**Heavy-lift coaxial quadcopter**

**Who and why**
- Our line and mast crews need to lift cameras, tools and parts where no crane reaches.
- The product is an electric quadcopter with eight rotors, in four over-and-under pairs.
- Sixty a year, for our own depots.

**Flight**
- 25 kg payload plus 26 kg of batteries
- 44.4 V nominal, about 14 kW in loaded hover, at least 12 minutes
- Thrust at least 1.5 times the weight at nominal voltage
- One stopped motor must not bring it down
- Rain, dust, up to 40 °C

**Size and handling**
- At most 22 kg without batteries and payload
- Turning rotors stay inside a 2.0 m square
- At most 660 mm high without batteries
- One person packs it for the van without tools: the body within 650 x 650 mm, anything else up to 950 mm long, propellers left on
- It can't be put together wrongly in the field
- Survives a fully loaded landing at 0.9 m/s

**Safety**
- The motor stop works even if the autopilot hangs
- No single fault in the low-voltage supply may cut the avionics

**Must fit**
- Eight twelve-cell packs, each 155 x 50 mm and 170 mm high, with 7 mm bullet plugs: plus male, minus female, sleeves up to 11.6 mm
- Payload: four M6 on a 150 mm square; its mounting plate is 180 mm square, and it hangs up to 350 mm down
- Trade spares: motors with four M4 on a 50 mm circle; propellers with a 10 mm pilot and four M4 on 23 mm

**Cost**
- At most €14,000 each, without batteries and payload

**Making**
- Our workshop machines, welds, cuts sheet, prints, moulds small parts and assembles electronics. Regular suppliers cast, forge, extrude, plate and lay up composites.

**Design reasoning**

**What the aircraft has to carry**

I budget 19 kg for the empty aircraft. With 26 kg of packs and 25 kg of payload it takes off at 70 kg, or 687 N. Each rotor pair lifts 172 N in hover; I size each arm for three times that, 515 N. I design the landing for 1 m/s: ½ x 70 x 1² = 35 J. The parts as drawn come nearer 21 kg, so the check at the end reckons with 72 kg, or 706 N.

**1. Propellers: between the power limit and the motor's torque**

- At equal thrust, power falls and torque rises with diameter. The 2.0 m square would admit 892 mm propellers with a 215 mm gap. I take 30.5 inch (774 mm).
- If a pair loses a fifth of its thrust to interference, each rotor makes 107 N in hover. I estimate 3,550 rpm and 3.9 N m.
- With one motor out, a single rotor and a full pair share 343 N across the two diagonals: t + 1.6t = 343, so t = 132 N and 4.8 N m. Yaw trim brings that to about 5.2 N m.
- The motor gives 5.5 N m continuously. An 892 mm propeller would need 6.0 N m. A 660 mm one would draw about 16 kW.

**2. Direct drive, with a motor built round a bought kit**

- A geared motor could be smaller, but it adds eight reducers that must live in rain. A stator and magnet ring of 120 rpm/V give 0.08 N m per ampere, so 70 A make 5.5 N m directly. Copper loss is 70² x 0.03 Ω = 147 W, carried off by air through vents in base, plate and cap.
- A complete bought motor fits the same 50 mm circle and remains a spare. With the kit in our own housing, the bearings are ordinary 6001s and the vents line up with the plate.
- The bearing at the mounting face sits between a shoulder and a circlip. The lower motors hang inverted, so their thrust pushes the other way; one base serves both. The second bearing slides, and a 120 N wave spring preloads the two.

**3. Arms that come off instead of folding**

- An arm folded along the body would put its motor 398 mm from the hinge, and the propeller would overhang the 650 mm box by about 150 mm, even with its blades turned diagonally. A detached arm with its blades turned lengthwise is 853 mm long.
- The plug's nose bears in the socket on two lands, 32 and 27 mm, about 38 mm apart. At 515 N x 398 mm = 205 N m the tip land carries about 5.4 kN and the root land, which also takes the lift, about 6 kN.
- A hand nut pulls a coned bolt into a bronze bush set 0.2 mm outboard, which draws the flange home. An O-ring in the nut resists loosening.
- Upper rotors turn opposite ways on neighbouring arms, so there are two hands of arm. A key pin stands at 45° or 135°. The wrong arm stops 24 mm short, while the power contacts meet only in the last 9 mm.

**4. Aluminium tube, because of the price**

- Booms and root tubes are octagonal 6061, 35 mm across with a 2 mm wall. Carbon would save about 0.5 kg in 70: 234 mm² x 471 mm x 1.15 g/cm³ x 4. That doesn't justify laminated tube under the cost limit.
- In the design landing, at about 13 g, a foot takes some 2.2 kN, 375 mm out. At the root tube's inner end that is 2.2 kN x 244 mm = 540 N m. The arm's own 3.5 kg, about 0.53 m further out, take off some 235 N m: 305 N m / 2,165 mm³ = 141 MPa, against about 240 for 6061-T6.

**5. A centre of two plates**

- A casting would need a pattern and then machining at all four roots. At sixty a year, two 2.5 mm sheets 42 mm apart are cheaper. Root blocks, screwed to both, turn the arm's moment into push and pull in the plates.
- The upper plate and tray are 7075; the lower plate is 6061, soft enough for clinch nuts.
- The battery tray stands 15 mm above on sixteen posts, eight under its middle. At 13 g I estimate 1.4 mm of sag, with 4.5 mm free over the flight controller.

**6. Legs that spring**

- A vertical leg would barely give. Splayed 20°, the 28 x 18 mm tubes bend, and I estimate that the four take 38 J before yielding.
- Each knee sees about 290 N m. Two hardened 6 mm dowels 24 mm apart carry it: 290 / 0.024 plus half the foot load is 13 kN, or 230 MPa in double shear. The bolt between them only clamps.

**7. Power that can't be reversed**

- 14 kW at 44.4 V is 315 A, or 39 A for each controller. Two copper plates, each in its own nylon tray, distribute it through screwed lugs; the stack comes out through a hatch, one pole at a time as its lugs are unscrewed.
- Plus sockets are female and minus male, with shrouds for the plug sleeves. The controllers' plugs follow the same idea. With three loose phase plugs, two could be swapped and the motor would turn backwards, so each motor has one keyed three-pole plug. The turning sense is wired into the motor's half, and all controllers are set alike.
- Two fused 5 V supplies each carry all the avionics. A separate safety processor removes the throttle signals.
- Leads run inside the booms and leave through side slots, near the neutral axis in lift. The controllers sit in the rotor wash, sealed, and their bases brace the motor plates.

**Making, at sixty a year**

- Plates, tray, motor plates and knee cheeks: laser-cut sheet. The cheeks' fitted slots and dowel holes are machined afterwards.
- Clamps, sockets, plugs, leg saddles and leg collars: milled 7075. One tapped clamp half serves frame, legs and arm tips.
- Booms, root tubes and legs: sawn from tube that is extruded to order.
- Shafts, caps and motor bases: turned, with bearing seats and centring faces held closely; windows are milled.
- Bus trays: printed nylon, so no mould. Feet: rubber from a simple two-part mould.
- Bought: stators, magnet rings, propellers, bearings, controller boards, connectors, avionics.

**Assembly and service**

1. Fit the lower plate with nuts, posts, supply boards and radios.
2. Bond the arm roots and lay them in their clamps. Build the bus one pole at a time, then add the deck and flight controller.
3. Close with the upper plate, then add tray, mast and legs.
4. Balance the bells and build the motors. Join each to its plate, then to the boom with its controllers and plugs.
5. Slide in the arms, drop the bolts and tighten the nuts. Check the turning senses before fitting propellers.

A controller comes off with four screws and four plugs. Either hand of propeller fits every shaft, so the screws of propellers and motors have a pin in the socket, and their key stays at the depot. Crews swap whole arms, at the price of spare arms in both hands.

**Check against the brief**

| Target | Verdict |
|---|---|
| 25 kg payload, 26 kg batteries | To be tested, at 72 kg take-off |
| 14 kW hover | To be tested; 14 x (72 / 70)^1.5 = 14.6 kW |
| 12 minutes | To be tested; 26 kg x 180 Wh/kg x 0.8 / 14.6 kW = 15 minutes |
| Thrust 1.5 times weight | To be tested; estimated 1,150 / 706 = 1.63 at 44.4 V |
| One motor out | Missed for a short in a motor's branch, which could stop all eight; otherwise to be tested, an estimated 5.35 of 5.5 N m |
| 22 kg empty | To be weighed; the parts as drawn come nearer 21 kg than the 19 budgeted |
| 2.0 m square | Met, 1,764 mm |
| 660 mm high | Met, 597 mm |
| Packing without tools | Met: body about 570 of 650 mm square, arms 853 of 950 mm |
| No wrong assembly | Missed for the lock nuts: arms, battery plugs and phase plugs are keyed, and propellers and motors are changed only at the depot, but nothing stops a take-off with a lock nut left off; that needs a catch or a sensor |
| Landing at 0.9 m/s | To be drop-tested; ½ x 72 x 0.9² = 29 J, plus some 6 J if the rotors no longer carry the weight, of an estimated 38 J. Touching down on two feet is still to be worked out |
| Rain, dust, 40 °C | To be tested; the supply boards lie bare between open-sided plates and first need a coating or a cover |
| Motor stop, double supply | Provided; faults to be tested |
| Packs and trade spares | Met: 160 x 53 mm pads for 155 x 50 mm packs, 12 mm shrouds for 11.6 mm sleeves, M4 on 50 and 23 mm, 10 mm pilot; battery straps aren't in the model yet |
| Payload | Met: 407 mm of height for 350, M6 on 150 mm, antennas outside its plate |
| €14,000 | Not costed; parts and hours must be priced before release |

Weak spots, all still open:

- Full packs rise about 50 mm above the satellite receiver and shade part of its sky. Their leads must be kept away from its compass. Both need a trial with packs on; a mast 55 mm longer would clear them within 660 mm, if its sway allows.
- Motor branches have no fuses, since a blown one would stop a motor in flight; the packs must bring their own, which the buyer has yet to confirm. But a short there could burn a lead and drag down all eight motors, and the aircraft has to fly on with one stopped anyway: each branch needs a fuse at the bus, its rating and room still to be worked out. It must hold through peaks of 100 A, break what eight packs in parallel give into a short, and fit the 48 mm between lug and root block.
- If the feet grip instead of sliding, I estimate that the tray sags 3.6 of its 4.5 mm. The drop test must measure this; taller posts would give more room.

The model that follows still has unfused motor branches. It can't be released for flight until that is changed.

design.py (build123d, millimetres) builds the pieces and their assembly, and ends with product, the parts list, where each made piece names the folder of its shop programs. Its other words: bodies: what moves as one, the first standing still; joins: how the copies of a body hold; joints: a tree, each at 0 in the pose drawn; cables: drawn only; order: each copy with the way it comes from, and how far; show: about six seconds of the product at work; carries: the load of its use; yearly: how many are made in a year; spec: the ratings, loads, sizes and flows of such a product; drives: what moves each axis; tools: tool points with their payload; balances: it walks, flies, swims or balances. Part 1 of 3:

FILE: design.py
"""Coaxial heavy-lift quadcopter: four detachable booms, eight direct-drive rotors."""

import math

from build123d import *


# ---------------------------------------------------------------- layout
# An arm's own frame: x outward from the centre, z up from the boom's axis.
ARM_Z = 435
ARM_ANGLES = (45, 135, 225, 315)
ARM_NAMES = ("front right", "front left", "rear left", "rear right")
MOTOR_X = 700
BLADE_ANGLES = (137.5, 159, 44, 20, 140.5, 160, 39, 13)  # upper, lower of each arm
SENSES = (1, -1, -1, 1, 1, -1, -1, 1)  # 1: anticlockwise from above
CLEAR = {2.5: 2.9, 3: 3.4, 4: 4.5, 5: 5.5, 6: 6.6, 8: 8.4}
PITCH = {2.5: 0.45, 3: 0.5, 4: 0.7, 5: 0.8, 6: 1, 8: 1.25, 10: 0.75}  # M10 is fine
SINK_M3 = 6.8  # countersink for ISO 10642
SOCKET_PIN = 1.2  # stands in the sockets of the propeller and motor screws, and keeps ordinary keys out
BOND, TUBE_BOND = 0.1, 0.15  # glue lines; the wider one takes up a tube's raw bore

# ---------------------------------------------------------------- tubes and clamps
TUBE, TUBE_BEVEL, TUBE_R = 35, 7, 3
TUBE_WALL = 2
ROOT_FROM, ROOT_TO = 131, 265
BLOCK_L, BLOCK_WAY, BLOCK_THREAD = 18, 25, 11
BLOCK_FROM = ROOT_FROM - BLOCK_L
BLOCK_SCREWS = (BLOCK_FROM + BLOCK_L / 4, ROOT_FROM - BLOCK_L / 4)
BOOM_FROM, BOOM_TO = 305, 642
SLOT_X, SLOT_L, SLOT_W = 500, 40, 16  # the leads leave the boom here
CLAMP_W, CLAMP_H, CLAMP_T, CLAMP_GAP = 54, 42, 8, 1
CLAMP_BOLT_Y = 22
SCALLOP_Z, SCALLOP_R, SCALLOP_DEPTH = 7, 3, 1
FRAME_CLAMPS, LEG_CLAMPS, TIP_CLAMPS = (210,), (229, 261), (529, 636)
CLAMP_X = FRAME_CLAMPS + LEG_CLAMPS + TIP_CLAMPS
INNER = CLAMP_H / 2  # inner face of all plates

# ---------------------------------------------------------------- arm joint
COLLAR, COLLAR_BEVEL, FLANGE_T = 39, 8, 3
JOINT_X = BOOM_FROM - FLANGE_T
SOCKET_L = JOINT_X - ROOT_TO
SPIGOT_L = 40
COLLAR_DIAGONAL = (COLLAR - COLLAR_BEVEL) / math.sqrt(2)
# The nose bears on two short lands, at its root and its tip, and tapers lead both in. Depths count from the socket's mouth
NOSE_D, TIP_D, NOSE_L, NOSE_PLAY, WAY_D = 32, 27, 52, 0.06, 22
ROOT_LAND, NOSE_STEP, TIP_LAND, TIP_TAPER_L, NOSE_TAPER, NOSE_R, MOUTH = 10, 29, 40, 4, 0.5, 1.2, 1.5
STEP_H = (NOSE_D - TIP_D) / 2 - NOSE_TAPER
# The key sets the arm's roll 15 mm before home. It stands at another angle where the upper rotor runs clockwise
KEY_ANGLES, KEY_D, KEY_L, KEY_DEPTH, KEY_PRESS = (45, 135), 4, 8, 6, 0.02
KEYWAY_W, KEYWAY_MOUTH, KEYWAY_FLOOR, KEYWAY_END, KEYWAY_FLARE = 4.2, 8, 13.6, 5.5, 21
# The connector's halves stop on a shoulder, and a tab in a notch clocks each
SHELL_D, SHELL_T, SHROUD_BORE, SHROUD_L, STEM_L, NOTCH_W, NOTCH_L = 26, 4, 23.6, 12, 8, 4, 3
CONTACT_PITCH, CONTACT_D, CONTACT_L, SIGNAL_Y, SIGNAL_D = 10, 4, 9, 9, 2
SEAT_L = NOSE_L + 2 * SHELL_T + SHROUD_L + 0.5
LOCK_X, LOCK_D = 284, 6
# The bush lies LOCK_DRAW outboard of the bolt, so the bolt's cone draws the flange home: 600 N at the nut give about 1,000 N
LOCK_TOP_D, LOCK_PLAY, LOCK_LEAD_IN, LOCK_DRAW, CONE_TOP, CONE_ANGLE = 8, 0.06, 0.6, 0.2, 15, 15
BUSH_D, BUSH_L, BUSH_BORE, BUSH_HEAD_D, BUSH_HEAD_H, BUSH_PLAY = 9, 29, 6.6, 11, 2.5, 0.04
LOCK_THREAD, LOCK_SET_BACK, RELIEF_D, RELIEF_W = 5, 0.5, 3.8, 2
HANDLE_Z = COLLAR / 2 + 1  # clear of the socket, so that the nut's pull goes through the cone
HANDLE_L, HANDLE_W, HANDLE_H = 28, 9, 7
KNOB_D, KNOB_H = 22, 7
O_RING_BORE, O_RING_CORD, O_RING_SEAT, O_RING_DEPTH = 12, 2, 15.8, 1.6
LOCK_HEAD, LOCK_TIP = HANDLE_Z + HANDLE_H, -COLLAR / 2 - KNOB_H - 1

# ---------------------------------------------------------------- centre
PLATE_T, PLATE_SIDE, PLATE_TIP, PLATE_BLEND = 2.5, 126, 216, 80
OUTER = INNER + PLATE_T
TAB_X, TAB_W, TAB_HOLE_X, TAB_HOLE_Y = 164, 56, 154, 16
EAR_W, EAR_Y = 28, 147
HATCH, HATCH_BEVEL, HATCH_R, ACCESS_D = 108, 31, 6, 7  # the bus lifts out through the hatch
POST_D, POST_THREAD = 7, 10
POSTS = [(a * u, b * v) for u, v in ((30, 119), (119, 30)) for a in (1, -1) for b in (1, -1)]
PAYLOAD_SQUARE, BOSS_D, BOSS_H, STANDOFF_D, STANDOFF_L = 150, 16, 4, 4.2, 8
CLINCH = {4: (5.4, 7.9, 2), 6: (8.7, 11, 4)}  # shank, body and height of a self-clinching nut
TRAY_L, TRAY_W, TRAY_TAB_X, TRAY_TAB_W = 330, 244, 192, 200
TRAY_POST_D, TRAY_POST_H = 8, 15
TRAY_POSTS = [(a * x, b * 116) for x in (46, 130) for a in (1, -1) for b in (1, -1)]
# The tray's middle rests on eight more posts, screwed to the upper plate beside the root blocks. Loaded, it sags 0.11 mm a g
# over the flight controller, which it clears by 4.5 mm
REST_POSTS = [(a * x, b * y) for x, y in ((57, 57), (118, 52)) for a in (1, -1) for b in (1, -1)]
TRAY_Z = OUTER + TRAY_POST_H
STRAP_X, STRAP_Y, STRAP_L, STRAP_W = 88, 114, 32, 4
PAD_L, PAD_W, PAD_T, PAD_SEAM, PAD_GAP = 160, 53, 2, 4, 1
JACK_X, JACK_PAIRS, JACK_PITCH = 181, (-80, -38, 38, 80), 15
JACK_D, RED_JACK_H, BLACK_JACK_H = 14, 15, 17
JACK_NECK, JACK_NECK_H, JACK_FLANGE_T, JACK_BELOW = 10, 4, 3, 9
# 7 mm bullet contacts, female for plus and male for minus. Above its thread each cap is a plain shroud, which takes a battery
# plug's insulating sleeve of up to 11.6 mm over the contact's whole length
JACK_PIN_D, JACK_FEMALE_D, JACK_CONTACT_L, JACK_SHROUD = 7, 8.6, 10, 12
MAST_Y, MAST_D, MAST_L, MAST_SEAT = 136, 4, 118, 10  # a solid rod that sways at 29 Hz, below the rotors' 42 to 83 Hz in flight
MAST_FOOT_D, MAST_FOOT_T, MAST_NECK_D, MAST_FOOT_H = 18, 4, 11, 15
MAST_STUD, MAST_STUD_L, MAST_RELIEF_D = 8, 8, 6.2
MAST_CAP_D, MAST_CAP_T, MAST_CAP_H, MAST_CAP_BOSS = 26, 2, 8, 9
PUCK_SCREWS, PUCK_THREAD, MAST_TIES, TIE_W, TIE_T = ((9, 0), (-9, 0)), 5, (62, 116), 2.5, 0.8
PUCK_PLUG_X, PUCK_PLUG_Y, PUCK_PLUG_Z, PUCK_PLUG_D, PUCK_PLUG_L = 30, 132, 9, 6, 16
PUCK_D, PUCK_H = 54, 13  # its rim stays outside the pads
BUTTON_D, BUTTON_L = 12, 16

# ---------------------------------------------------------------- bus and avionics
BATTERY_WIRE, ARM_WIRE, PHASE_WIRE, THIN_WIRE, DATA_WIRE = 6.5, 5, 5, 2, 2.8
LEAD_GRIP = 0.4  # a rubber hole is this much under its lead
# Each pole is a copper plate in an insulating tray; the trays stack, and the deck is their lid
BUS, BUS_BEVEL, BUS_T, BUS_HOLE, BUS_BOLTS, DECK_T = 100, 29, 2, 36, (32, 56), 2
BUS_FLOOR, BUS_UNDER, BUS_ROOM, BUS_WALL, BUS_LEDGE, BUS_PLAY = 1.5, 4, 8, 2, 2, 0.3
PILLAR_D, PILLAR_HOLE, SPACER_D = 8, 8.4, 12
BUS_SEAT = BUS_FLOOR + BUS_UNDER
BUS_TRAY_H = BUS_SEAT + BUS_T + BUS_ROOM
BUS_Z = [-INNER + k * BUS_TRAY_H for k in range(3)]  # minus tray, plus tray, deck
# Every lead ends in a crimped lug on a screw of its own
LUG_X, BATTERY_LUG_Y, ARM_LUG_Y, FEED_X = 43, (5.5, 16.5), 6.5, 31.5
PALM_D, PALM_T, BARREL_D, BARREL_FROM, LUG_L, FUSE_L = 9, 1, 7.5, 6.5, 22, 45
DAMPER_D, DAMPER_H, DAMPER_X, DAMPER_Y = 10, 6, 25, 12
PILOT_L, PILOT_W, PILOT_H = 64, 42, 16
PILOT_Z = BUS_Z[2] + DECK_T + DAMPER_H
BOARD_L, BOARD_W, BOARD_T, BOARD_Y, BOARD_HOLE, BOARD_HOLES = 66, 40, 1.6, 75, 3.2, (57, 31)
BOARD_Z = -OUTER + STANDOFF_L
BOARD_IN, BOARD_OUT = (-27, 0), (28.5, 0)  # connectors
RADIO_Y, RADIO_L, RADIO_W, RADIO_H = 112, 44, 28, 22
LAMP_Y, LAMP_L, LAMP_W, LAMP_H = 118, 26, 16, 14
RECEIVER_H = 14
# Stub antennas hang under the lower plate, which is their ground plane, outside the payload's face
TELEMETRY_AT, CONTROL_AT, TELEMETRY_L, CONTROL_L = (50, 112), ((-50, 112), (-150, 0)), 48, 28
ANTENNA_D, ANTENNA_BASE_D, ANTENNA_BASE_H, ANTENNA_STUD_L = 9, 13, 5, 9

# ---------------------------------------------------------------- legs
SPLAY, KNEE_Z = 20, -44
KNEE_X = sum(LEG_CLAMPS) / 2
LEG_W, LEG_T, LEG_BEVEL, LEG_R = 28, 18, 4, 2.5
LEG_WALL, LEG_TOP, LEG_SLEEVE_D = 2.5, 5, 8  # the four take 38 J without yielding: 70 kg at 1 m/s
BRACKET_W, BRACKET_GAP, CHEEK_L, CHEEK_T, CHEEK_R, CHEEK_BLEND = 40, 24, 45, 4, 5, 30
CHEEK_Y = BRACKET_GAP / 2 + CHEEK_T
SADDLE_T, TONGUE_H, CHEEK_DROP = 7, 15, 0.3
# A landing at 1 m/s puts 290 N m on each knee. Two hardened dowels in reamed holes take it, 13 kN at most; the bolt between them only clamps
KNEE_PIN_D, KNEE_PIN_L, KNEE_PIN_X, KNEE_PIN_DROP, KNEE_PIN_PRESS, KNEE_PIN_PLAY = 6, 32, 12, 8, 0.02, 0.03
KNEE_PIN_Z = -SADDLE_T - KNEE_PIN_DROP  # from the saddle's top
LEG_COLLARS, LEG_COLLAR_T, TENON_W, TENON_T, COLLAR_SCREW_X = (11, 37), 8, 16, 6, 17
TENON_PLAY, TENON_LEAD_IN, COLLAR_THREAD = 0.08, 0.3, 7
LEG_BOLT = sum(LEG_COLLARS) / 2
FOOT_H, FOOT_R = 7, 3
FOOT_PLUG, FOOT_WALL, FOOT_PRESS, FOOT_LEAD_IN = 14, 3, 0.3, 0.8
FOOT_END = FOOT_R + (ARM_Z + KNEE_Z - FOOT_R - (LEG_W / 2 - FOOT_R) * math.sin(math.radians(SPLAY))) / math.cos(math.radians(SPLAY))
LEG_L = round(FOOT_END - FOOT_H - LEG_TOP, 1)

# ---------------------------------------------------------------- arm tip
MOUNT_T, MOUNT_FROM, MOUNT_R, MOUNT_HOLE = 4, 522, 35, 14
BRACE_PAD_R = 7  # what the vents leave round each brace screw
BRACE_W, BRACE_T, BRACE_WAIST, BRACE_FOOT, BRACE_FOOT_H, BRACE_NOTCH_Z, BRACE_SCREW_Y = 44, 10, 14, 10, 8, 9, 17
BRACE_LAP, BRACE_THREAD = BRACE_WAIST / 2 + 0.3, 7
ESC_X, ESC_Y, ESC_L, ESC_W, ESC_H, ESC_R = 579, 19.5, 82, 36, 24.5, 3
ESC_BASE_T, ESC_EDGE_X, ESC_SCREWS = 6, 25, (74, 28)
ESC_RECESS = (40, 32, 4)
ESC_ROOM, ESC_ROOM_R = (66, 31, 19), 4.5
ESC_LEAD_Z, ESC_LEAD_PITCH = 11, 7
SEAL_X, SEAL_W, SEAL_H, SEAL_T = 38, 22, 15.5, 2
FINS, FIN_FROM, FIN_PITCH, FIN_GAP, FIN_DEPTH = 8, -12, 5.5, 3, 3
LENS_X, LENS_D, LENS_H, LENS_HOLE = -19, 5, 1.2, 3
BULLET_X, BULLET_D, BULLET_L, BULLET_PITCH = 679, 6.8, 22, 7.5
PHASE_PLUG_W, PHASE_PLUG_H, PHASE_PLUG_KEY = 9, 24, 2.5
# Each controller's input leads cross the boom's wall at INPUT_X, fan out, and meet its own short leads in plugs that a finger reaches
INPUT_X, INPUT_Z, INPUT_ANGLE, INPUT_FAN, INPUT_REACH = 494, 4, 28, 6.5, 34
THROTTLE_PLUG_D, THROTTLE_PLUG_L = 4.5, 12
SCREW_DEPTH = 8  # blind M3 threads

# ---------------------------------------------------------------- motor: z from its mounting face
CAN_D, CAN_FROM, CAN_TO = 108, 6.5, 27.5
CAN_BORE, MAGNETS, MAGNET_W, MAGNET_BORE = 105.2, 42, 6.4, 101
STATOR_D, STATOR_BORE, STATOR_Z, STATOR_H, SLOTS = 100, 70, 7, 18, 36
YOKE_D, TOOTH_W, SHOE_W, SHOE_T = 76, 3.2, 7, 1.5
COIL_FROM, COIL_TO, COIL_W, COIL_OVER, LINK_R, LINK_T = 38.5, 48, 6.4, 2.3, 40.5, 1.2
BASE_D, BASE_PCD, BASE_VENT_W, BASE_VENT_ARC = 74, 50, 11, 28
GUARD_T, GUARD_H, GUARD_BORE, GUARD_FOOT_D, GUARD_BEVEL = 3, 5.5, 101, 102, 1.5
GUARD_SPOKES, GUARD_SPOKE_W, GUARD_WINDOW_R, LEAD_ANGLE = 6, 8, 4.5, -48
CARRIER_BORE, TOWER_D, TOWER_H, SHOULDER_D = 65, 34, 29, 25
BEARING_BORE, BEARING_D, BEARING_W, BEARING_RINGS = 12, 28, 8, (17.1, 17.7)  # 6001
BEARING_Z = (3, TOWER_H - BEARING_W)
# The bearing at the mounting face is held between a shoulder and a circlip. The other slides, and a wave spring preloads both
FIXED_SEAT, SLIDING_SEAT, JOURNAL_D = BEARING_D - 0.01, BEARING_D + 0.01, BEARING_BORE + 0.005  # M7, H7 and k5
CLIP_GROOVE_D, CLIP_GROOVE_W, CLIP_T, CLIP_BORE = 29.4, 1.3, 1.2, 24  # DIN 472, 28 mm
WAVE_D, WAVE_BORE, WAVE_H = 27.6, 24, 1.5
SHOULDER_Z = (BEARING_Z[0] + BEARING_W, BEARING_Z[1] - WAVE_H)
SLEEVE_RIM_D, SLEEVE_RIM_T = SHOULDER_D - 0.6, 2
SLEEVE_D, RETAINER_T, END_GAP, END_THREAD = 16, 2, 0.3, 11
CAP_RIM_Z, CAP_EDGE_Z, CAP_TOP, CAP_BOSS_D = 30, 31, 38, 32
CAP_SPIGOT_Z, CAP_EAVE_Z, CAP_UNDER, CAP_FLAT_D, RING_PLAY = 25.3, 28, 31, 40, 0.03
SPOKES, SPOKE_W, WINDOW_FROM, WINDOW_TO, WINDOW_R = 5, 9, 19, 50, 5.5
SLEEVE_BORE, SLEEVE_L = BEARING_BORE + 0.2, BEARING_Z[1] - BEARING_Z[0] - BEARING_W
SEAT_D, SEAT_PRESS, CAP_PCD, HUB_THREAD = 15, 0.03, 24, 6.5
HUB_D, HUB_TOP = 30, 53
PROP_PILOT, PROP_PCD = 10, 23  # the usual propeller seat: 10 mm pilot, four M4 on 23 mm
PROP_HUB_D, PROP_HUB_T, DISC_D, DISC_T = 31, 4.4, 32, 3
PILOT_PLAY, SHAFT_TOP = 0.05, HUB_TOP + PROP_HUB_T - 0.5

# Propeller 30.5 x 12 inch: carbon skin on a foam core, bought balanced
# radius, leading edge y, trailing edge y, leading edge z, trailing edge z, thickness, share of aerofoil
BLADE = [
    (30, 17, -17, 0, 0, 4.1, 0),
    (42, 17, -17.5, 0.2, -0.6, 4.1, 0.1),
    (60, 19, -23, 2, -4.5, 4.3, 0.5),
    (80, 23, -35, 4, -11.5, 4.4, 0.9),
    (100, 26, -44, 5.5, -15.5, 4.4, 1),
    (125, 28, -48, 6, -16.5, 4.3, 1),
    (155, 28, -47, 6.5, -14, 4.2, 1),
    (190, 26, -42, 6.5, -10, 3.9, 1),
    (230, 24, -36, 7, -6, 3.6, 1),
    (270, 21, -30, 7, -2.5, 3.2, 1),
    (310, 17, -24, 7.5, 1, 2.8, 1),
    (345, 14, -19, 8, 3.5, 2.4, 1),
    (368, 11, -16, 8.5, 5, 2.1, 1),
    (380, 7, -14.5, 8.5, 6, 1.9, 1),
    (387, -1, -13, 8, 6.5, 1.6, 1),
]
CAMBER = 0.04


# ================================================================ outlines
def octagon(w, h, bevel, wall=0):
    """Corners of a bevelled rectangle, or of the outline that lies wall inside it."""
    x, y, c = w / 2 - wall, h / 2 - wall, bevel - wall * (2 - math.sqrt(2))
    return [(x, c - y), (x, y - c), (x - c, y), (c - x, y), (-x, y - c), (-x, c - y), (c - x, -y), (x - c, -y)]


def corners(w, h):
    return [(a * w / 2, b * h / 2) for a in (1, -1) for b in (1, -1)]


def polar(r, angle):
    return r * math.cos(math.radians(angle)), r * math.sin(math.radians(angle))


def circle_of_four(pcd):
    return [polar(pcd / 2, a) for a in (45, 135, 225, 315)]


def turned(points):
    """The half section of a round piece, from (radius, z)."""
    with BuildSketch(Plane.XZ, mode=Mode.PRIVATE) as half:
        Polygon(*points, align=None)
    return half.sketch


def tube_section(w, h, bevel, radius, wall):
    with BuildSketch(mode=Mode.PRIVATE) as section:
        Polygon(*octagon(w, h, bevel), align=None)
        fillet(section.vertices(), radius)
        Polygon(*octagon(w, h, bevel, wall), align=None, mode=Mode.SUBTRACT)
    return section.sketch


CLAMP_HOLES = [Rot(0, 0, a) * Pos(x, s * CLAMP_BOLT_Y) for a in ARM_ANGLES for x in BLOCK_SCREWS + FRAME_CLAMPS for s in (1, -1)]
STANDOFFS = [(x, s * BOARD_Y + y) for s in (1, -1) for x, y in corners(*BOARD_HOLES)]
WEB_HOLES = [(ESC_X - MOTOR_X + x, y) for x, y in corners(2 * ESC_EDGE_X, 2 * ESC_Y + ESC_BASE_T)]
BRACE_HOLES = [(0, BRACE_SCREW_Y), (0, -BRACE_SCREW_Y)]
CHEEK_HOLES = [tuple((Rot(0, 0, SPLAY) * Pos(s * COLLAR_SCREW_X, -LEG_COLLARS[0])).position)[:2] for s in (1, -1)]
CHEEK_SLOTS = [Rot(0, 0, SPLAY) * Pos(0, -s) for s in LEG_COLLARS]
CHEEK_PINS = [(s * KNEE_PIN_X, KNEE_PIN_Z - INNER - KNEE_Z) for s in (1, -1)]
RED_JACKS = [(s * JACK_X, y - JACK_PITCH / 2) for s in (1, -1) for y in JACK_PAIRS]
BLACK_JACKS = [(x, y + JACK_PITCH) for x, y in RED_JACKS]
BUS_POSTS = corners(*BUS_BOLTS)
CAP_SCREWS = [polar(CAP_PCD / 2, a) for a in (0, 90, 180, 270)]
# A bus plate's terminals, each with x toward its lead: eight from the batteries, eight to the arms, two to the supply boards
POWER_LUGS = ([Rot(0, 0, a) * Pos(LUG_X, s * y) for a in (0, 180) for y in BATTERY_LUG_Y for s in (1, -1)]
              + [Rot(0, 0, a) * Pos(LUG_X, s * ARM_LUG_Y) for a in ARM_ANGLES for s in (1, -1)])
FEED_LUGS = [Rot(0, 0, a) * Pos(FEED_X, 0) for a in (90, 270)]
TERMINALS = POWER_LUGS + FEED_LUGS


def star():
    """The outline that both centre plates share, with the holes for root blocks, clamps and posts."""
    with BuildSketch(mode=Mode.PRIVATE) as plate:
        Rectangle(2 * PLATE_SIDE, 2 * PLATE_SIDE)
        for angle in ARM_ANGLES[:2]:
            RectangleRounded(2 * PLATE_TIP, CLAMP_W, 3, rotation=angle)
        fillet([v for v in plate.vertices() if abs(max(abs(v.X), abs(v.Y)) - PLATE_SIDE) < 1e-3], PLATE_BLEND)
        with Locations(*CLAMP_HOLES):
            Circle(CLEAR[4] / 2, mode=Mode.SUBTRACT)
        with Locations(*POSTS):
            Circle(CLEAR[3] / 2, mode=Mode.SUBTRACT)
    return plate.sketch


# ================================================================ centre
def make_lower_plate():
    outline = star()
    with BuildPart() as plate:
        with BuildSketch():
            add(outline)
            with Locations(((PLATE_SIDE + TAB_X) / 2 - 2, 0), (2 - (PLATE_SIDE + TAB_X) / 2, 0)):
                RectangleRounded(TAB_X - PLATE_SIDE + 4, TAB_W, 3)
        extrude(amount=PLATE_T)
        with Locations(*corners(2 * TAB_HOLE_X, 2 * TAB_HOLE_Y)):
            Hole(CLEAR[3] / 2)
        with Locations(*corners(PAYLOAD_SQUARE, PAYLOAD_SQUARE)):  # payload face: four M6 on a 150 mm square
            Hole(CLINCH[6][0] / 2)
        with Locations(*STANDOFFS, *BUS_POSTS):
            Hole(STANDOFF_D / 2)
        with Locations(TELEMETRY_AT, *CONTROL_AT):
            Hole(CLEAR[MAST_STUD] / 2)
    return plate.part


def make_payload_boss():
    """The four make the payload's face, clear of all screw heads."""
    with BuildPart() as boss:
        Cylinder(BOSS_D / 2, BOSS_H, align=(Align.CENTER, Align.CENTER, Align.MIN))
        Hole(CLEAR[6] / 2)
    return boss.part


def make_upper_plate():
    outline = star()
    with BuildSketch() as hatch:
        Polygon(*octagon(HATCH, HATCH, HATCH_BEVEL), align=None)
        fillet(hatch.vertices(), HATCH_R)
    with BuildPart() as plate:
        with BuildSketch():
            add(outline)
            RectangleRounded(EAR_W, 2 * EAR_Y, 10)
            add(hatch.sketch, mode=Mode.SUBTRACT)
        extrude(amount=PLATE_T)
        with Locations(*TRAY_POSTS, *REST_POSTS):
            Hole(CLEAR[3] / 2)
        with Locations((0, -MAST_Y), (0, MAST_Y)):  # mast foot and arming button
            Hole(CLEAR[MAST_STUD] / 2)
        with Locations(*STANDOFFS):  # a driver reaches the supply boards' screws through these
            Hole(ACCESS_D / 2)
    return plate.part


def make_tray():
    with BuildPart() as tray:
        with BuildSketch() as outline:
            Rectangle(TRAY_L, TRAY_W)
            Rectangle(2 * TRAY_TAB_X, TRAY_TAB_W)
            fillet(outline.vertices(), 6)
            with Locations(*corners(2 * STRAP_X, 2 * STRAP_Y)):
                SlotOverall(STRAP_L, STRAP_W, mode=Mode.SUBTRACT)
        extrude(amount=PLATE_T)
        with Locations(*TRAY_POSTS):
            Hole(CLEAR[3] / 2)
        with Locations(*RED_JACKS, *BLACK_JACKS):
            Hole(JACK_NECK / 2 + 0.15)
    return tray.part


def make_tray_pad():
    with BuildPart() as pad:
        with BuildSketch():
            RectangleRounded(PAD_L, PAD_W, 1.5)
        extrude(amount=PAD_T)
    return pad.part


def make_frame_post():
    with BuildPart() as post:
        Cylinder(POST_D / 2, CLAMP_H, align=(Align.CENTER, Align.CENTER, Align.MIN))
        chamfer(post.edges().filter_by(GeomType.CIRCLE), 0.3)
        with Locations(*post.faces().filter_by(Plane.XY)):
            Hole(3 / 2, POST_THREAD)
    return post.part


def make_tray_post():
    with BuildPart() as post:
        Cylinder(TRAY_POST_D / 2, TRAY_POST_H, align=(Align.CENTER, Align.CENTER, Align.MIN))
        chamfer(post.edges().filter_by(GeomType.CIRCLE), 0.3)
        Hole(3 / 2)
    return post.part


def bus_outline(grown, radius):
    with BuildSketch(mode=Mode.PRIVATE) as outline:
        Polygon(*octagon(BUS, BUS, BUS_BEVEL, -grown), align=None)
        fillet(outline.vertices(), radius)
    return outline.sketch


def make_bus_plate():
    outline = bus_outline(0, 4)
    with BuildPart() as plate:
        extrude(outline, BUS_T, dir=(0, 0, 1))
        Hole(BUS_HOLE / 2)
        with Locations(*BUS_POSTS):
            Hole(PILLAR_HOLE / 2)
        with Locations(*TERMINALS):
            Hole(CLINCH[4][0] / 2)
    return plate.part


def make_bus_tray():
    """Shuts one pole in. The lugs' sleeves fill the notches in its wall, and its pillars keep the bolts off the copper."""
    outside, room, under = bus_outline(BUS_PLAY + BUS_WALL, 5), bus_outline(BUS_PLAY, 3), bus_outline(-BUS_LEDGE, 3)
    with BuildPart() as tray:
        extrude(outside, BUS_TRAY_H, dir=(0, 0, 1))
        for outline, floor in ((room, BUS_SEAT), (under, BUS_FLOOR)):
            with BuildSketch(Plane.XY.offset(floor)):
                add(outline)
            extrude(amount=BUS_TRAY_H, dir=(0, 0, 1), mode=Mode.SUBTRACT)
        with Locations(*TERMINALS), Locations((0, 0, BUS_SEAT + BUS_T)):
            Box(BUS / 4, BARREL_D + BUS_PLAY, BUS_ROOM, align=(Align.MIN, Align.CENTER, Align.MIN), mode=Mode.SUBTRACT)
        with Locations(*BUS_POSTS):
            Cylinder(SPACER_D / 2, BUS_SEAT, align=(Align.CENTER, Align.CENTER, Align.MIN))
            Cylinder(PILLAR_D / 2, BUS_TRAY_H - BUS_PLAY, align=(Align.CENTER, Align.CENTER, Align.MIN))
        with Locations(*[Location((x, y, 0), (180, 0, 0)) for x, y in BUS_POSTS]):
            CounterBoreHole(CLEAR[3] / 2, STANDOFF_D / 2 + 0.2, STANDOFF_L - PLATE_T + 0.5)
    return tray.part


def make_bus_spacer():
    """Slips over a pillar and holds the copper down."""
    with BuildPart() as spacer:
        Cylinder(SPACER_D / 2, BUS_ROOM, align=(Align.CENTER, Align.CENTER, Align.MIN))
        Hole(PILLAR_HOLE / 2)
    return spacer.part


def make_deck():
    """The bus's lid, which carries the flight controller."""
    outline = bus_outline(BUS_PLAY + BUS_WALL, 5)
    with BuildPart() as deck:
        extrude(outline, DECK_T, dir=(0, 0, 1))
        with Locations(*BUS_POSTS):
            Hole(CLEAR[3] / 2)
    return deck.part


def make_supply_board():
    with BuildPart() as board:
        with BuildSketch():
            RectangleRounded(BOARD_L, BOARD_W, 2)
        extrude(amount=BOARD_T)
        with Locations(*corners(*BOARD_HOLES)):
            Hole(BOARD_HOLE / 2)
    return board.part


def make_mast_foot():
    half = turned([(0, -MAST_STUD_L), (MAST_STUD / 2 - 0.7, -MAST_STUD_L), (MAST_STUD / 2, 0.7 - MAST_STUD_L),
                   (MAST_STUD / 2, -RELIEF_W), (MAST_RELIEF_D / 2, -RELIEF_W), (MAST_RELIEF_D / 2, 0), (MAST_FOOT_D / 2, 0),
                   (MAST_FOOT_D / 2, MAST_FOOT_T), (MAST_NECK_D / 2, 2 * MAST_FOOT_T), (MAST_NECK_D / 2, MAST_FOOT_H - 1),
                   (MAST_NECK_D / 2 - 1, MAST_FOOT_H), (0, MAST_FOOT_H)])
    with BuildPart() as foot:
        revolve(half)
        with Locations((0, 0, MAST_FOOT_H)):
            Hole(MAST_D / 2 + BOND, MAST_SEAT)
    return foot.part


def make_mast():
    with BuildPart() as mast:
        with BuildSketch():
            Circle(MAST_D / 2)
        extrude(amount=MAST_L)
    return mast.part


def make_mast_cap():
    """z = 0 is the face that carries the satellite receiver."""
    with BuildPart() as cap:
        Cylinder(MAST_CAP_D / 2, MAST_CAP_T, align=(Align.CENTER, Align.CENTER, Align.MAX))
        Cylinder(MAST_CAP_BOSS / 2, MAST_CAP_H, align=(Align.CENTER, Align.CENTER, Align.MAX))
        with Locations(*PUCK_SCREWS):
            Hole(CLEAR[3] / 2)
        with Locations(Location((0, 0, -MAST_CAP_H), (180, 0, 0))):
            Hole(MAST_D / 2 + BOND, MAST_CAP_H - MAST_CAP_T)
    return cap.part


# ================================================================ tubes, clamps and the arm joint (z along the arm, y up)
def make_root_tube():
    section = tube_section(TUBE, TUBE, TUBE_BEVEL, TUBE_R, TUBE_WALL)
    with BuildPart() as tube:
        extrude(section, ROOT_TO - ROOT_FROM, dir=(0, 0, 1))
    return tube.part


def make_root_block():
    """Carries the arm's moment into the centre plates by four screws in each. The spigot, from z = 0, is bonded into the root tube."""
    with BuildPart() as block:
        with BuildSketch():
            RectangleRounded(CLAMP_W, CLAMP_H, 1)
        extrude(amount=-BLOCK_L)
        with BuildSketch():
            Polygon(*octagon(TUBE, TUBE, TUBE_BEVEL, TUBE_WALL + TUBE_BOND), align=None)
        extrude(amount=SPIGOT_L)
        Hole(BLOCK_WAY / 2)
        chamfer(block.edges().filter_by(GeomType.CIRCLE).group_by(SortBy.RADIUS)[-1], 0.5)
        with Locations(*[Location((x, y, z - ROOT_FROM), (math.copysign(90, -y), 0, 0)) for x, y in corners(2 * CLAMP_BOLT_Y, CLAMP_H) for z in BLOCK_SCREWS]):
            Hole(4 / 2, BLOCK_THREAD)
    return block.part


def make_boom():
    section = tube_section(TUBE, TUBE, TUBE_BEVEL, TUBE_R, TUBE_WALL)
    with BuildPart() as boom:
        extrude(section, BOOM_TO - BOOM_FROM, dir=(0, 0, 1))
        with BuildSketch(Plane.YZ):
            with Locations((0, SLOT_X - BOOM_FROM)):
                SlotOverall(SLOT_L, SLOT_W, rotation=90)
        extrude(amount=TUBE, both=True, mode=Mode.SUBTRACT)
    return boom.part


def clamp_half(hole):
    """Two halves stand 1 mm apart on the tube, so that their bolts squeeze it."""
    with BuildSketch() as seat:
        Polygon(*octagon(TUBE, TUBE, TUBE_BEVEL), align=None)
        fillet(seat.vertices(), TUBE_R - 0.5)
    with BuildPart() as clamp:
        with BuildSketch():
            with Locations((0, CLAMP_GAP / 2)):
                RectangleRounded(CLAMP_W, INNER - CLAMP_GAP / 2, 1, align=(Align.CENTER, Align.MIN))
            add(seat.sketch, mode=Mode.SUBTRACT)
            with Locations(*[(s * (CLAMP_W / 2 + SCALLOP_R - SCALLOP_DEPTH), SCALLOP_Z) for s in (1, -1)]):
                Circle(SCALLOP_R, mode=Mode.SUBTRACT)
        extrude(amount=CLAMP_T / 2, both=True)
        with Locations(Plane.XZ), Locations((CLAMP_BOLT_Y, 0), (-CLAMP_BOLT_Y, 0)):
            Hole(hole / 2)
    return clamp.part


def make_clamp_half():
    return clamp_half(CLEAR[4])


def make_clamp_seat():
    """The tapped half: the clamp bolts come from above, the screws of plate or saddle from below."""
    return clamp_half(4)


def seat_profile():
    """The socket's bore as (diameter, depth), from its mouth."""
    return [(NOSE_D + 2 * MOUTH, 0), (NOSE_D, MOUTH), (NOSE_D, NOSE_STEP), (TIP_D + 2 * NOSE_TAPER, NOSE_STEP + STEP_H),
            (TIP_D, TIP_LAND), (TIP_D, SEAT_L), (WAY_D, SEAT_L)]


def nose_profile():
    """The plug's nose as (diameter, depth), from its tip to the root land."""
    root, tip = NOSE_D - NOSE_PLAY, TIP_D - NOSE_PLAY
    return [(tip - 2 * NOSE_TAPER, NOSE_L), (tip, NOSE_L - TIP_TAPER_L), (tip, NOSE_STEP), (root - 2 * NOSE_TAPER, NOSE_STEP - STEP_H), (root, ROOT_LAND)]


def radial(angle, radius):
    """The plane that faces outward at that angle round the arm, with y along the arm."""
    return Plane((*polar(radius, angle), 0), (*polar(1, angle + 90), 0), (*polar(1, angle), 0))


def arm_socket(key_angle):
    """z = 0 is its mouth. The spigot behind is bonded into the root tube."""
    bore = turned([(0, 0), *[(d / 2, -depth) for d, depth in seat_profile()], (0, -SEAT_L)])
    with BuildPart() as socket:
        with BuildSketch() as collar:
            Polygon(*octagon(COLLAR, COLLAR, COLLAR_BEVEL), align=None)
            fillet(collar.vertices(), TUBE_R)
        extrude(amount=-SOCKET_L)
        with BuildSketch(Plane.XY.offset(-SOCKET_L)):
            Polygon(*octagon(TUBE, TUBE, TUBE_BEVEL, TUBE_WALL + TUBE_BOND), align=None)
        extrude(amount=-SPIGOT_L)
        revolve(bore, mode=Mode.SUBTRACT)
        Hole(WAY_D / 2)
        with Locations(radial(90, COLLAR / 2)), Locations((0, LOCK_X - JOINT_X)):
            CounterSinkHole(LOCK_TOP_D / 2, LOCK_TOP_D / 2 + LOCK_LEAD_IN, COLLAR / 2, 90)
            Hole(LOCK_D / 2)
        with Locations(radial(key_angle, COLLAR_DIAGONAL)), Locations((0, -KEY_DEPTH)):
            Hole((KEY_D - KEY_PRESS) / 2, KEY_L)
        with BuildSketch(radial(90, 0)):
            with Locations((0, -SOCKET_L - SPIGOT_L)):
                SlotCenterPoint((0, 0), (0, SOCKET_L + SPIGOT_L - SEAT_L), NOTCH_W)
        extrude(amount=COLLAR / 2, mode=Mode.SUBTRACT)
    return socket.part


def make_arm_socket():
    return arm_socket(KEY_ANGLES[0])


def make_arm_socket_cw():
    return arm_socket(KEY_ANGLES[1])


def arm_plug(key_angle):
    """z = 0 is the face that meets the socket. The spigot is bonded into the boom."""
    root, w, mouth = (NOSE_D - NOSE_PLAY) / 2, KEYWAY_W / 2, KEYWAY_MOUTH / 2
    nose = turned([(0, -NOSE_L), *[(d / 2, -depth) for d, depth in nose_profile()], (root, 0), (0, 0)])
    with BuildPart() as plug:
        revolve(nose)
        with BuildSketch() as flange:
            Polygon(*octagon(COLLAR, COLLAR, COLLAR_BEVEL), align=None)
            fillet(flange.vertices(), TUBE_R)
        extrude(amount=FLANGE_T)
        fillet([e for e in plug.edges().filter_by(GeomType.CIRCLE) if abs(e.radius - root) < 1e-3 and abs(e.arc_center.Z) < 1e-3], NOSE_R)
        with BuildSketch(Plane.XY.offset(FLANGE_T)):
            Polygon(*octagon(TUBE, TUBE, TUBE_BEVEL, TUBE_WALL + TUBE_BOND), align=None)
        extrude(amount=SPIGOT_L)
        Hole(WAY_D / 2)
        with Locations(radial(90, NOSE_D / 2)), Locations((0, LOCK_X + LOCK_DRAW - JOINT_X)):
            CounterBoreHole(BUSH_D / 2, BUSH_HEAD_D / 2, (NOSE_D - BUSH_L) / 2 + BUSH_HEAD_H)
        with BuildSketch(radial(key_angle, KEYWAY_FLOOR)):
            Polygon((w, -KEYWAY_END), (-w, -KEYWAY_END), (-w, -KEYWAY_FLARE), (-mouth, -NOSE_STEP), (mouth, -NOSE_STEP), (w, -KEYWAY_FLARE), align=None)
            with Locations((0, -KEYWAY_END)):
                Circle(w)
        extrude(amount=KEY_L, mode=Mode.SUBTRACT)
        with BuildSketch(radial(90, 0)):
            with Locations((0, -NOSE_L)):
                SlotCenterPoint((0, 0), (0, NOTCH_L), NOTCH_W)
        extrude(amount=NOSE_D / 2, mode=Mode.SUBTRACT)
    return plug.part


def make_arm_plug():
    return arm_plug(KEY_ANGLES[0])


def make_arm_plug_cw():
    return arm_plug(KEY_ANGLES[1])


def cone_z(d):
    """The height above the boom's axis at which the lock bolt's cone has that diameter."""
    return CONE_TOP - (LOCK_TOP_D - LOCK_PLAY - d) / 2 / math.tan(math.radians(CONE_ANGLE))


def bush_seat():
    """The bush's cone as (diameter, z), from its mouth: LOCK_DRAW wider all round than the bolt's."""
    low = cone_z(BUSH_BORE - 2 * LOCK_DRAW)
    return [(BUSH_BORE + 2 * (BUSH_L / 2 - low) * math.tan(math.radians(CONE_ANGLE)), BUSH_L / 2), (BUSH_BORE, low)]


def make_lock_bush():
    """Crosses the plug between the leads. The lock bolt's cone bears on the inboard side of its seat."""
    end, body, head = BUSH_L / 2, (BUSH_D - BUSH_PLAY) / 2, (BUSH_HEAD_D - BUSH_PLAY) / 2
    half = turned([(BUSH_BORE / 2, -end), (body - 0.3, -end), (body, 0.3 - end), (body, end - BUSH_HEAD_H), (head, end - BUSH_HEAD_H), (head, end),
                   *[(d / 2, z) for d, z in bush_seat()]])
    with BuildPart() as bush:
        revolve(half)
    return bush.part


def bolt_shank():
    """The lock bolt's ground faces as (radius, z), from the nut's end: shank, cone and journal."""
    shank, journal = (LOCK_D - LOCK_PLAY) / 2, (LOCK_TOP_D - LOCK_PLAY) / 2
    return [(shank, LOCK_SET_BACK + LOCK_LEAD_IN - COLLAR / 2), (shank, cone_z(2 * shank)), (journal, CONE_TOP), (journal, HANDLE_Z)]


def make_lock_bolt():
    """z = 0 on the boom's axis; M5 at both ends, for handle and nut."""
    top, low, t, head, tip = HANDLE_Z, LOCK_SET_BACK - COLLAR / 2, LOCK_THREAD / 2, LOCK_HEAD, LOCK_TIP
    half = turned([(0, tip), (t - 0.5, tip), (t, tip + 0.5), (t, low - RELIEF_W), (RELIEF_D / 2, low - RELIEF_W), (RELIEF_D / 2, low),
                   ((LOCK_D - LOCK_PLAY) / 2 - LOCK_LEAD_IN, low), *bolt_shank(), (RELIEF_D / 2, top), (RELIEF_D / 2, top + RELIEF_W), (t, top + RELIEF_W),
                   (t, head - 0.5), (t - 0.5, head), (0, head)])
    with BuildPart() as bolt:
        revolve(half)
    return bolt.part


def make_lock_handle():
    with BuildPart() as handle:
        with BuildSketch():
            SlotOverall(HANDLE_L, HANDLE_W)
        extrude(amount=HANDLE_H)
        chamfer(handle.edges().group_by(Axis.Z)[-1], 1)
        Hole(LOCK_THREAD / 2)
    return handle.part


def make_lock_nut():
    """The O-ring in its face is squeezed by a fifth and keeps it from shaking loose."""
    with BuildPart() as nut:
        Cylinder(KNOB_D / 2, KNOB_H, align=(Align.CENTER, Align.CENTER, Align.MIN))
        chamfer(nut.edges().filter_by(GeomType.CIRCLE), 1)
        with Locations((0, 0, KNOB_H)):
            CounterBoreHole(LOCK_THREAD / 2, O_RING_SEAT / 2, O_RING_DEPTH)
    return nut.part


# ================================================================ legs
def make_leg_saddle():
    """z = 0 is the face under the clamps. The knee's dowels are pressed through its tongue."""
    with BuildPart() as saddle:
        with BuildSketch():
            RectangleRounded(BRACKET_W, CLAMP_W, 3)
        extrude(amount=-SADDLE_T)
        with BuildSketch(Plane.XY.offset(-SADDLE_T)):
            RectangleRounded(BRACKET_W, BRACKET_GAP, 2)
        extrude(amount=-TONGUE_H)
        with Locations(*corners(LEG_CLAMPS[1] - LEG_CLAMPS[0], 2 * CLAMP_BOLT_Y)):
            Hole(CLEAR[4] / 2)
        with Locations(Plane.XZ), Locations((0, KNEE_PIN_Z)):
            Hole(CLEAR[4] / 2)
            with Locations((KNEE_PIN_X, 0), (-KNEE_PIN_X, 0)):
                Hole((KNEE_PIN_D - KNEE_PIN_PRESS) / 2)
    return saddle.part


def make_leg_cheek():
    """The origin is the knee, where the leg's axis meets the bracket's. The top edge stands off the saddle, so that the dowels alone place it."""
    w, top, mitre = BRACKET_W / 2, -INNER - SADDLE_T - CHEEK_DROP - KNEE_Z, BRACKET_W / 2 * math.tan(math.radians(SPLAY / 2))
    leg = Rot(0, 0, SPLAY)
    ends = [tuple((leg * Pos(s * w, -CHEEK_L)).position)[:2] for s in (-1, 1)]
    with BuildPart() as cheek:
        with BuildSketch() as outline:
            Polygon((w, top), (-w, top), (-w, -mitre), *ends, (w, mitre), align=None)
            fillet(outline.vertices().sort_by(Axis.Y)[:2], CHEEK_R)
            fillet(outline.vertices().filter_by_position(Axis.Y, -mitre - 1, mitre + 1), CHEEK_BLEND)
            fillet(outline.vertices().group_by(Axis.Y)[-1], 2)
            with Locations(*CHEEK_SLOTS):
                SlotOverall(TENON_W, TENON_T, mode=Mode.SUBTRACT)
        extrude(amount=CHEEK_T)
        with Locations(*CHEEK_PINS):
            Hole((KNEE_PIN_D + KNEE_PIN_PLAY) / 2)
        with Locations((0, CHEEK_PINS[0][1]), leg * Pos(0, -LEG_BOLT)):
            Hole(CLEAR[4] / 2)
        with Locations(*CHEEK_HOLES):
            Hole(CLEAR[2.5] / 2)
    return cheek.part


def make_leg_collar():
    """Its tenons have round ends, which bear over their whole length in the cheeks' slots: 11 kN on 44 mm2 in a landing at 1 m/s."""
    with BuildSketch() as seat:
        Polygon(*octagon(LEG_W, LEG_T, LEG_BEVEL, -BOND), align=None)
        fillet(seat.vertices(), LEG_R)
    with BuildPart() as collar:
        with BuildSketch():
            Rectangle(BRACKET_W, BRACKET_GAP)
        extrude(amount=LEG_COLLAR_T / 2, both=True)
        with BuildSketch(Plane.XZ):
            SlotOverall(TENON_W - TENON_PLAY, TENON_T - TENON_PLAY)
        extrude(amount=CHEEK_Y, both=True)
        levels = collar.edges().group_by(Axis.Y)
        chamfer(levels[0] + levels[-1], TENON_LEAD_IN)
        extrude(seat.sketch, LEG_COLLAR_T, both=True, mode=Mode.SUBTRACT)
        with Locations(*[Location((x, y, 0), (math.copysign(90, -y), 0, 0)) for x, y in corners(2 * COLLAR_SCREW_X, BRACKET_GAP)]):
            Hole(2.5 / 2, COLLAR_THREAD)
    return collar.part


def make_leg():
    """z = 0 is its upper end."""
    section = tube_section(LEG_W, LEG_T, LEG_BEVEL, LEG_R, LEG_WALL)
    with BuildPart() as leg:
        extrude(section, LEG_L, dir=(0, 0, -1))
        with Locations(Plane.XZ), Locations((0, LEG_TOP - LEG_BOLT)):
            Hole(LEG_SLEEVE_D / 2 + BOND)
    return leg.part


def make_leg_sleeve():
    """Pins the leg, and is what the cross bolt draws the cheeks against."""
    with BuildPart() as sleeve:
        Cylinder(LEG_SLEEVE_D / 2, BRACKET_GAP)
        Hole(CLEAR[4] / 2)
    return sleeve.part


def make_foot():
    """z = 0 is the shoulder under the leg."""
    with BuildPart() as foot:
        with BuildSketch() as sole:
            Polygon(*octagon(LEG_W, LEG_T, LEG_BEVEL), align=None)
            fillet(sole.vertices(), FOOT_R + 0.5)
        extrude(amount=-FOOT_H)
        fillet(foot.edges().group_by(Axis.Z)[0], FOOT_R)
        with BuildSketch():
            Polygon(*octagon(LEG_W, LEG_T, LEG_BEVEL, LEG_WALL - FOOT_PRESS), align=None)
        extrude(amount=FOOT_PLUG)
        chamfer(foot.edges().group_by(Axis.Z)[-1], FOOT_LEAD_IN)
        with BuildSketch(Plane.XY.offset(FOOT_PLUG)):
            SlotOverall(LEG_W - 2 * (LEG_WALL + FOOT_WALL), LEG_T - 2 * (LEG_WALL + FOOT_WALL))
        extrude(amount=-FOOT_PLUG, taper=1, mode=Mode.SUBTRACT)
    return foot.part


# ================================================================ arm tip
def base_vents():
    """The four openings between a motor's mounting screws."""
    with BuildSketch(mode=Mode.PRIVATE) as vents:
        for angle in (0, 90, 180, 270):
            SlotArc(Edge.make_circle(BASE_PCD / 2, start_angle=angle - BASE_VENT_ARC / 2, end_angle=angle + BASE_VENT_ARC / 2), BASE_VENT_W)
    return vents.sketch


def make_motor_plate():
    """The origin is the motor's axis, z = 0 the inner face. Air and rain pass through the motor's well by the vents."""
    openings = base_vents()
    with BuildSketch() as vents:
        add(openings)
        with Locations(*BRACE_HOLES):
            Circle(BRACE_PAD_R, mode=Mode.SUBTRACT)
        fillet([v for v in vents.vertices() if any(abs(math.dist((v.X, v.Y), p) - BRACE_PAD_R) < 1e-3 for p in BRACE_HOLES)], 2)
    with BuildPart() as plate:
        with BuildSketch() as outline:
            with Locations((MOUNT_FROM - MOTOR_X, 0)):
                Rectangle(MOTOR_X - MOUNT_FROM, CLAMP_W, align=(Align.MIN, Align.CENTER))
            Circle(MOUNT_R)
            fillet([v for v in outline.vertices() if v.X < 0], 3)
            add(vents.sketch, mode=Mode.SUBTRACT)
        extrude(amount=MOUNT_T)
        Hole(MOUNT_HOLE / 2)
        with Locations(*circle_of_four(BASE_PCD), *[(x - MOTOR_X, s * CLAMP_BOLT_Y) for x in TIP_CLAMPS for s in (1, -1)]):
            Hole(CLEAR[4] / 2)
        with Locations(*[(x, y, MOUNT_T) for x, y in WEB_HOLES + BRACE_HOLES]):
            CounterSinkHole(CLEAR[3] / 2, SINK_M3 / 2, counter_sink_angle=90)
    return plate.part


def make_brace_half():
    """Two halves lap at the waist and make the hourglass between the motor plates."""
    w, r = BRACE_W / 2, BRACE_WAIST / 2
    side = [(r, 0), (r, 2), (w, INNER - BRACE_FOOT_H), (w, INNER), (w - BRACE_FOOT, INNER)]
    with BuildPart() as brace:
        with BuildSketch() as outline:
            Polygon(*side, (0, BRACE_NOTCH_Z), *[(-x, y) for x, y in reversed(side)], align=None)
            fillet([v for v in outline.vertices() if 0 < v.Y < INNER], 3.5)
            Circle(r)
        extrude(amount=BRACE_T / 2, both=True)
        with Locations((0, BRACE_LAP)):
            Box(BRACE_W, INNER, BRACE_T, align=(Align.CENTER, Align.MAX, Align.MIN), mode=Mode.SUBTRACT)
        Hole(CLEAR[4] / 2)
        with Locations(*[Location((s * BRACE_SCREW_Y, INNER, 0), (-90, 0, 0)) for s in (1, -1)]):
            Hole(3 / 2, BRACE_THREAD)
    return brace.part

def make_controller_base():
    """z = 0 faces the boom. It is the web between the motor plates and shuts the case."""
    with BuildPart() as base:
        with BuildSketch():
            RectangleRounded(ESC_L, CLAMP_H, ESC_R)
        extrude(amount=ESC_BASE_T)
        with BuildSketch():
            RectangleRounded(*ESC_RECESS[:2], 5)
        extrude(amount=ESC_RECESS[2], mode=Mode.SUBTRACT)
        with Locations(*[Location((x, y, 0), (180, 0, 0)) for x, y in corners(*ESC_SCREWS)]):
            CounterSinkHole(CLEAR[3] / 2, SINK_M3 / 2, counter_sink_angle=90)
        with Locations(*[Location((x, y, ESC_BASE_T / 2), (math.copysign(90, -y), 0, 0)) for x, y in corners(2 * ESC_EDGE_X, CLAMP_H)]):
            Hole(3 / 2, SCREW_DEPTH)
    return base.part


def make_controller_case():
    """z = 0 is its open side."""
    with BuildPart() as case:
        with BuildSketch():
            RectangleRounded(ESC_L, ESC_W, ESC_R)
        extrude(amount=ESC_H)
        chamfer(case.edges().group_by(Axis.Z)[-1], 1)
        with BuildSketch():
            RectangleRounded(*ESC_ROOM[:2], ESC_ROOM_R)
        extrude(amount=ESC_ROOM[2], mode=Mode.SUBTRACT)
        with Locations(*[(FIN_FROM + k * FIN_PITCH, 0, ESC_H) for k in range(FINS)]):
            Box(FIN_GAP, ESC_W, 2 * FIN_DEPTH, mode=Mode.SUBTRACT)
        with Locations(*[Location((x, y, 0), (180, 0, 0)) for x, y in corners(*ESC_SCREWS)]):
            Hole(3 / 2, SCREW_DEPTH)
        Box(ESC_L, SEAL_W, SEAL_H, align=(Align.CENTER, Align.CENTER, Align.MIN), mode=Mode.SUBTRACT)
        with Locations((LENS_X, 0)):
            Hole(LENS_HOLE / 2)
    return case.part


def lead_seal(*leads):
    """Shuts one end of the case and grips each of its three leads. y = 0 lies on the base."""
    with BuildPart() as seal:
        with BuildSketch():
            Rectangle(SEAL_W, SEAL_H, align=(Align.CENTER, Align.MIN))
            for k, d in enumerate(leads, -1):
                with Locations((k * ESC_LEAD_PITCH, ESC_LEAD_Z)):
                    Circle((d - LEAD_GRIP) / 2, mode=Mode.SUBTRACT)
        extrude(amount=SEAL_T)
    return seal.part


def make_lead_seal():
    return lead_seal(PHASE_WIRE, PHASE_WIRE, PHASE_WIRE)


def make_input_seal():
    return lead_seal(ARM_WIRE, THIN_WIRE, ARM_WIRE)


# ================================================================ motor
def windows_between(spokes, width, inner, outer, radius, first=0):
    """The openings of a spoked wheel; first is the angle of a spoke."""
    with BuildSketch(mode=Mode.PRIVATE) as windows:
        Circle(outer)
        Circle(inner, mode=Mode.SUBTRACT)
        with PolarLocations(outer, spokes, first):
            Rectangle(2 * outer, width, mode=Mode.SUBTRACT)
        fillet(windows.vertices(), radius)
    return windows.sketch


def guard_windows():
    return windows_between(GUARD_SPOKES, GUARD_SPOKE_W, BASE_D / 2 + 0.5, GUARD_BORE / 2 - 0.5, GUARD_WINDOW_R, LEAD_ANGLE + 180 / GUARD_SPOKES)


def make_motor_base():
    """Bearing tower, stator carrier and the spoked guard under the winding."""
    (low, high), fixed, sliding = SHOULDER_Z, FIXED_SEAT / 2, SLIDING_SEAT / 2
    top, vents, windows = STATOR_Z + STATOR_H, base_vents(), guard_windows()
    half = turned([(fixed + 0.5, 0), (GUARD_FOOT_D / 2, 0), (CAN_D / 2, GUARD_BEVEL), (CAN_D / 2, GUARD_H), (GUARD_BORE / 2, GUARD_H), (GUARD_BORE / 2, GUARD_T),
                   (BASE_D / 2, GUARD_T), (BASE_D / 2, STATOR_Z), ((STATOR_BORE - BOND) / 2, STATOR_Z),
                   ((STATOR_BORE - BOND) / 2, top - 0.5), ((STATOR_BORE - BOND) / 2 - 0.5, top), (CARRIER_BORE / 2, top), (CARRIER_BORE / 2, STATOR_Z),
                   (TOWER_D / 2, STATOR_Z), (TOWER_D / 2, TOWER_H), (sliding + 0.5, TOWER_H), (sliding, TOWER_H - 0.5), (sliding, high),
                   (SHOULDER_D / 2, high), (SHOULDER_D / 2, low), (fixed, low), (fixed, 0.5)])
    with BuildPart() as base:
        revolve(half)
        with Locations((0, 0, BEARING_Z[0])):
            Cylinder(CLIP_GROOVE_D / 2, CLIP_GROOVE_W, align=(Align.CENTER, Align.CENTER, Align.MAX), mode=Mode.SUBTRACT)
        extrude(vents, STATOR_Z, dir=(0, 0, 1), mode=Mode.SUBTRACT)
        extrude(windows, GUARD_T, dir=(0, 0, 1), mode=Mode.SUBTRACT)
        with Locations(*circle_of_four(BASE_PCD)):  # motor face: four M4 on 50 mm
            Hole(4 / 2)
    return base.part


def cap_windows():
    return windows_between(SPOKES, SPOKE_W, WINDOW_FROM, WINDOW_TO, WINDOW_R)


def make_rotor_cap():
    """The spigot centres the magnet ring, and the corner inside it takes the balancing putty."""
    spigot = (CAN_BORE - RING_PLAY) / 2
    half = turned([(SEAT_D / 2, CAP_UNDER), (CAP_FLAT_D / 2, CAP_UNDER), (MAGNET_BORE / 2, CAP_EAVE_Z), (MAGNET_BORE / 2, CAP_SPIGOT_Z),
                   (spigot - 0.3, CAP_SPIGOT_Z), (spigot, CAP_SPIGOT_Z + 0.3), (spigot, CAN_TO), (CAN_D / 2, CAN_TO), (CAN_D / 2, CAP_RIM_Z),
                   (CAN_D / 2 - 1, CAP_EDGE_Z), (CAP_BOSS_D / 2, CAP_TOP), (SEAT_D / 2 + 0.5, CAP_TOP), (SEAT_D / 2, CAP_TOP - 0.5)])
    windows = cap_windows()
    with BuildPart() as cap:
        revolve(half)
        extrude(windows, CAP_TOP, dir=(0, 0, 1), mode=Mode.SUBTRACT)
        with Locations(*[Location((x, y, CAP_UNDER), (180, 0, 0)) for x, y in CAP_SCREWS]):
            CounterSinkHole(CLEAR[3] / 2, SINK_M3 / 2, counter_sink_angle=90)
    return cap.part


def make_rotor_shaft():
    """Journal, seat for the cap, propeller hub and pilot in one. The propeller's screws end in the hub, with or without the propeller."""
    end, seat, pilot, top = BEARING_Z[0] + END_GAP, (SEAT_D + SEAT_PRESS) / 2, (PROP_PILOT - PILOT_PLAY) / 2, SHAFT_TOP
    half = turned([(0, end), (JOURNAL_D / 2 - 0.5, end), (JOURNAL_D / 2, end + 0.5), (JOURNAL_D / 2, TOWER_H), (seat - 0.3, TOWER_H),
                   (seat, TOWER_H + 0.5), (seat, CAP_TOP), (HUB_D / 2, CAP_TOP), (HUB_D / 2, HUB_TOP - 0.3), (HUB_D / 2 - 0.3, HUB_TOP),
                   (pilot, HUB_TOP), (pilot, top - 0.5), (pilot - 0.5, top), (0, top)])
    with BuildPart() as shaft:
        revolve(half)
        with Locations(Location((0, 0, end), (180, 0, 0))):
            Hole(5 / 2, END_THREAD)
        with Locations(*[Location((x, y, CAP_TOP), (180, 0, 0)) for x, y in CAP_SCREWS]):
            Hole(3 / 2, HUB_THREAD)
        with Locations(*circle_of_four(PROP_PCD)):
            Hole(4 / 2)
    return shaft.part


def make_bearing_sleeve():
    """Its rim keeps it on the axis until the shaft comes."""
    with BuildPart() as sleeve:
        Cylinder(SLEEVE_D / 2, SLEEVE_L, align=(Align.CENTER, Align.CENTER, Align.MIN))
        with Locations((0, 0, SLEEVE_L / 2)):
            Cylinder(SLEEVE_RIM_D / 2, SLEEVE_RIM_T)
        Hole(SLEEVE_BORE / 2)
    return sleeve.part


def make_retainer():
    with BuildPart() as retainer:
        Cylinder(SLEEVE_D / 2, RETAINER_T, align=(Align.CENTER, Align.CENTER, Align.MIN))
        Hole(CLEAR[5] / 2)
    return retainer.part


def make_clamp_disc():
    with BuildPart() as disc:
        Cylinder(DISC_D / 2, DISC_T, align=(Align.CENTER, Align.CENTER, Align.MIN))
        chamfer(disc.edges().sort_by(Axis.Z)[-1], 0.5)
        Hole(PROP_PILOT / 2)
        with Locations(*circle_of_four(PROP_PCD)):
            Hole(CLEAR[4] / 2)
    return disc.part


# ================================================================ bought parts
def aerofoil(row, sense):
    """A blade's section across x: its back, then its face, each from the leading to the trailing edge."""
    r, lead_y, trail_y, lead_z, trail_z, thick, share = row
    chord, edges = lead_y - trail_y, []
    for way in (1, -1):
        points = []
        for k in range(13):
            u = (1 - math.cos(k * math.pi / 12)) / 2
            flat = max(1 - (2 * u - 1) ** 4, 0) ** 0.5
            wing = 0.3 * flat + 0.7 * 2.6 * math.sqrt(u) * (1 - u)
            z = lead_z + (trail_z - lead_z) * u + share * CAMBER * chord * 4 * u * (1 - u)
            points.append((r, sense * (lead_y - chord * u), z + way * thick / 2 * (flat + share * (wing - flat))))
        ends = [(0, -sense * 0.15, way * thick * 0.18), (0, -sense * 0.15, -way * thick * (0.18 - 0.1 * share))]  # rounded edges
        edges.append(Edge.make_spline(points, ends, parameters=list(range(13)), scale=False))
    return Wire(edges)


def blade(sense):
    return Solid.make_loft([aerofoil(row, sense) for row in BLADE])


def shank():
    """The straight part between the two blades."""
    return Solid.extrude(Face(aerofoil(BLADE[0], 1)), (-2 * BLADE[0][0], 0, 0))


def propeller(sense):
    wing, middle = blade(sense), shank()
    with BuildPart() as prop:
        add(middle)
        Cylinder(PROP_HUB_D / 2, PROP_HUB_T)
        Hole(PROP_PILOT / 2)
        with Locations(*circle_of_four(PROP_PCD)):
            Hole(CLEAR[4] / 2)
        with PolarLocations(0, 2):
            add(wing)
    return prop.part


def make_propeller_ccw():
    return propeller(1)


def make_propeller_cw():
    return propeller(-1)
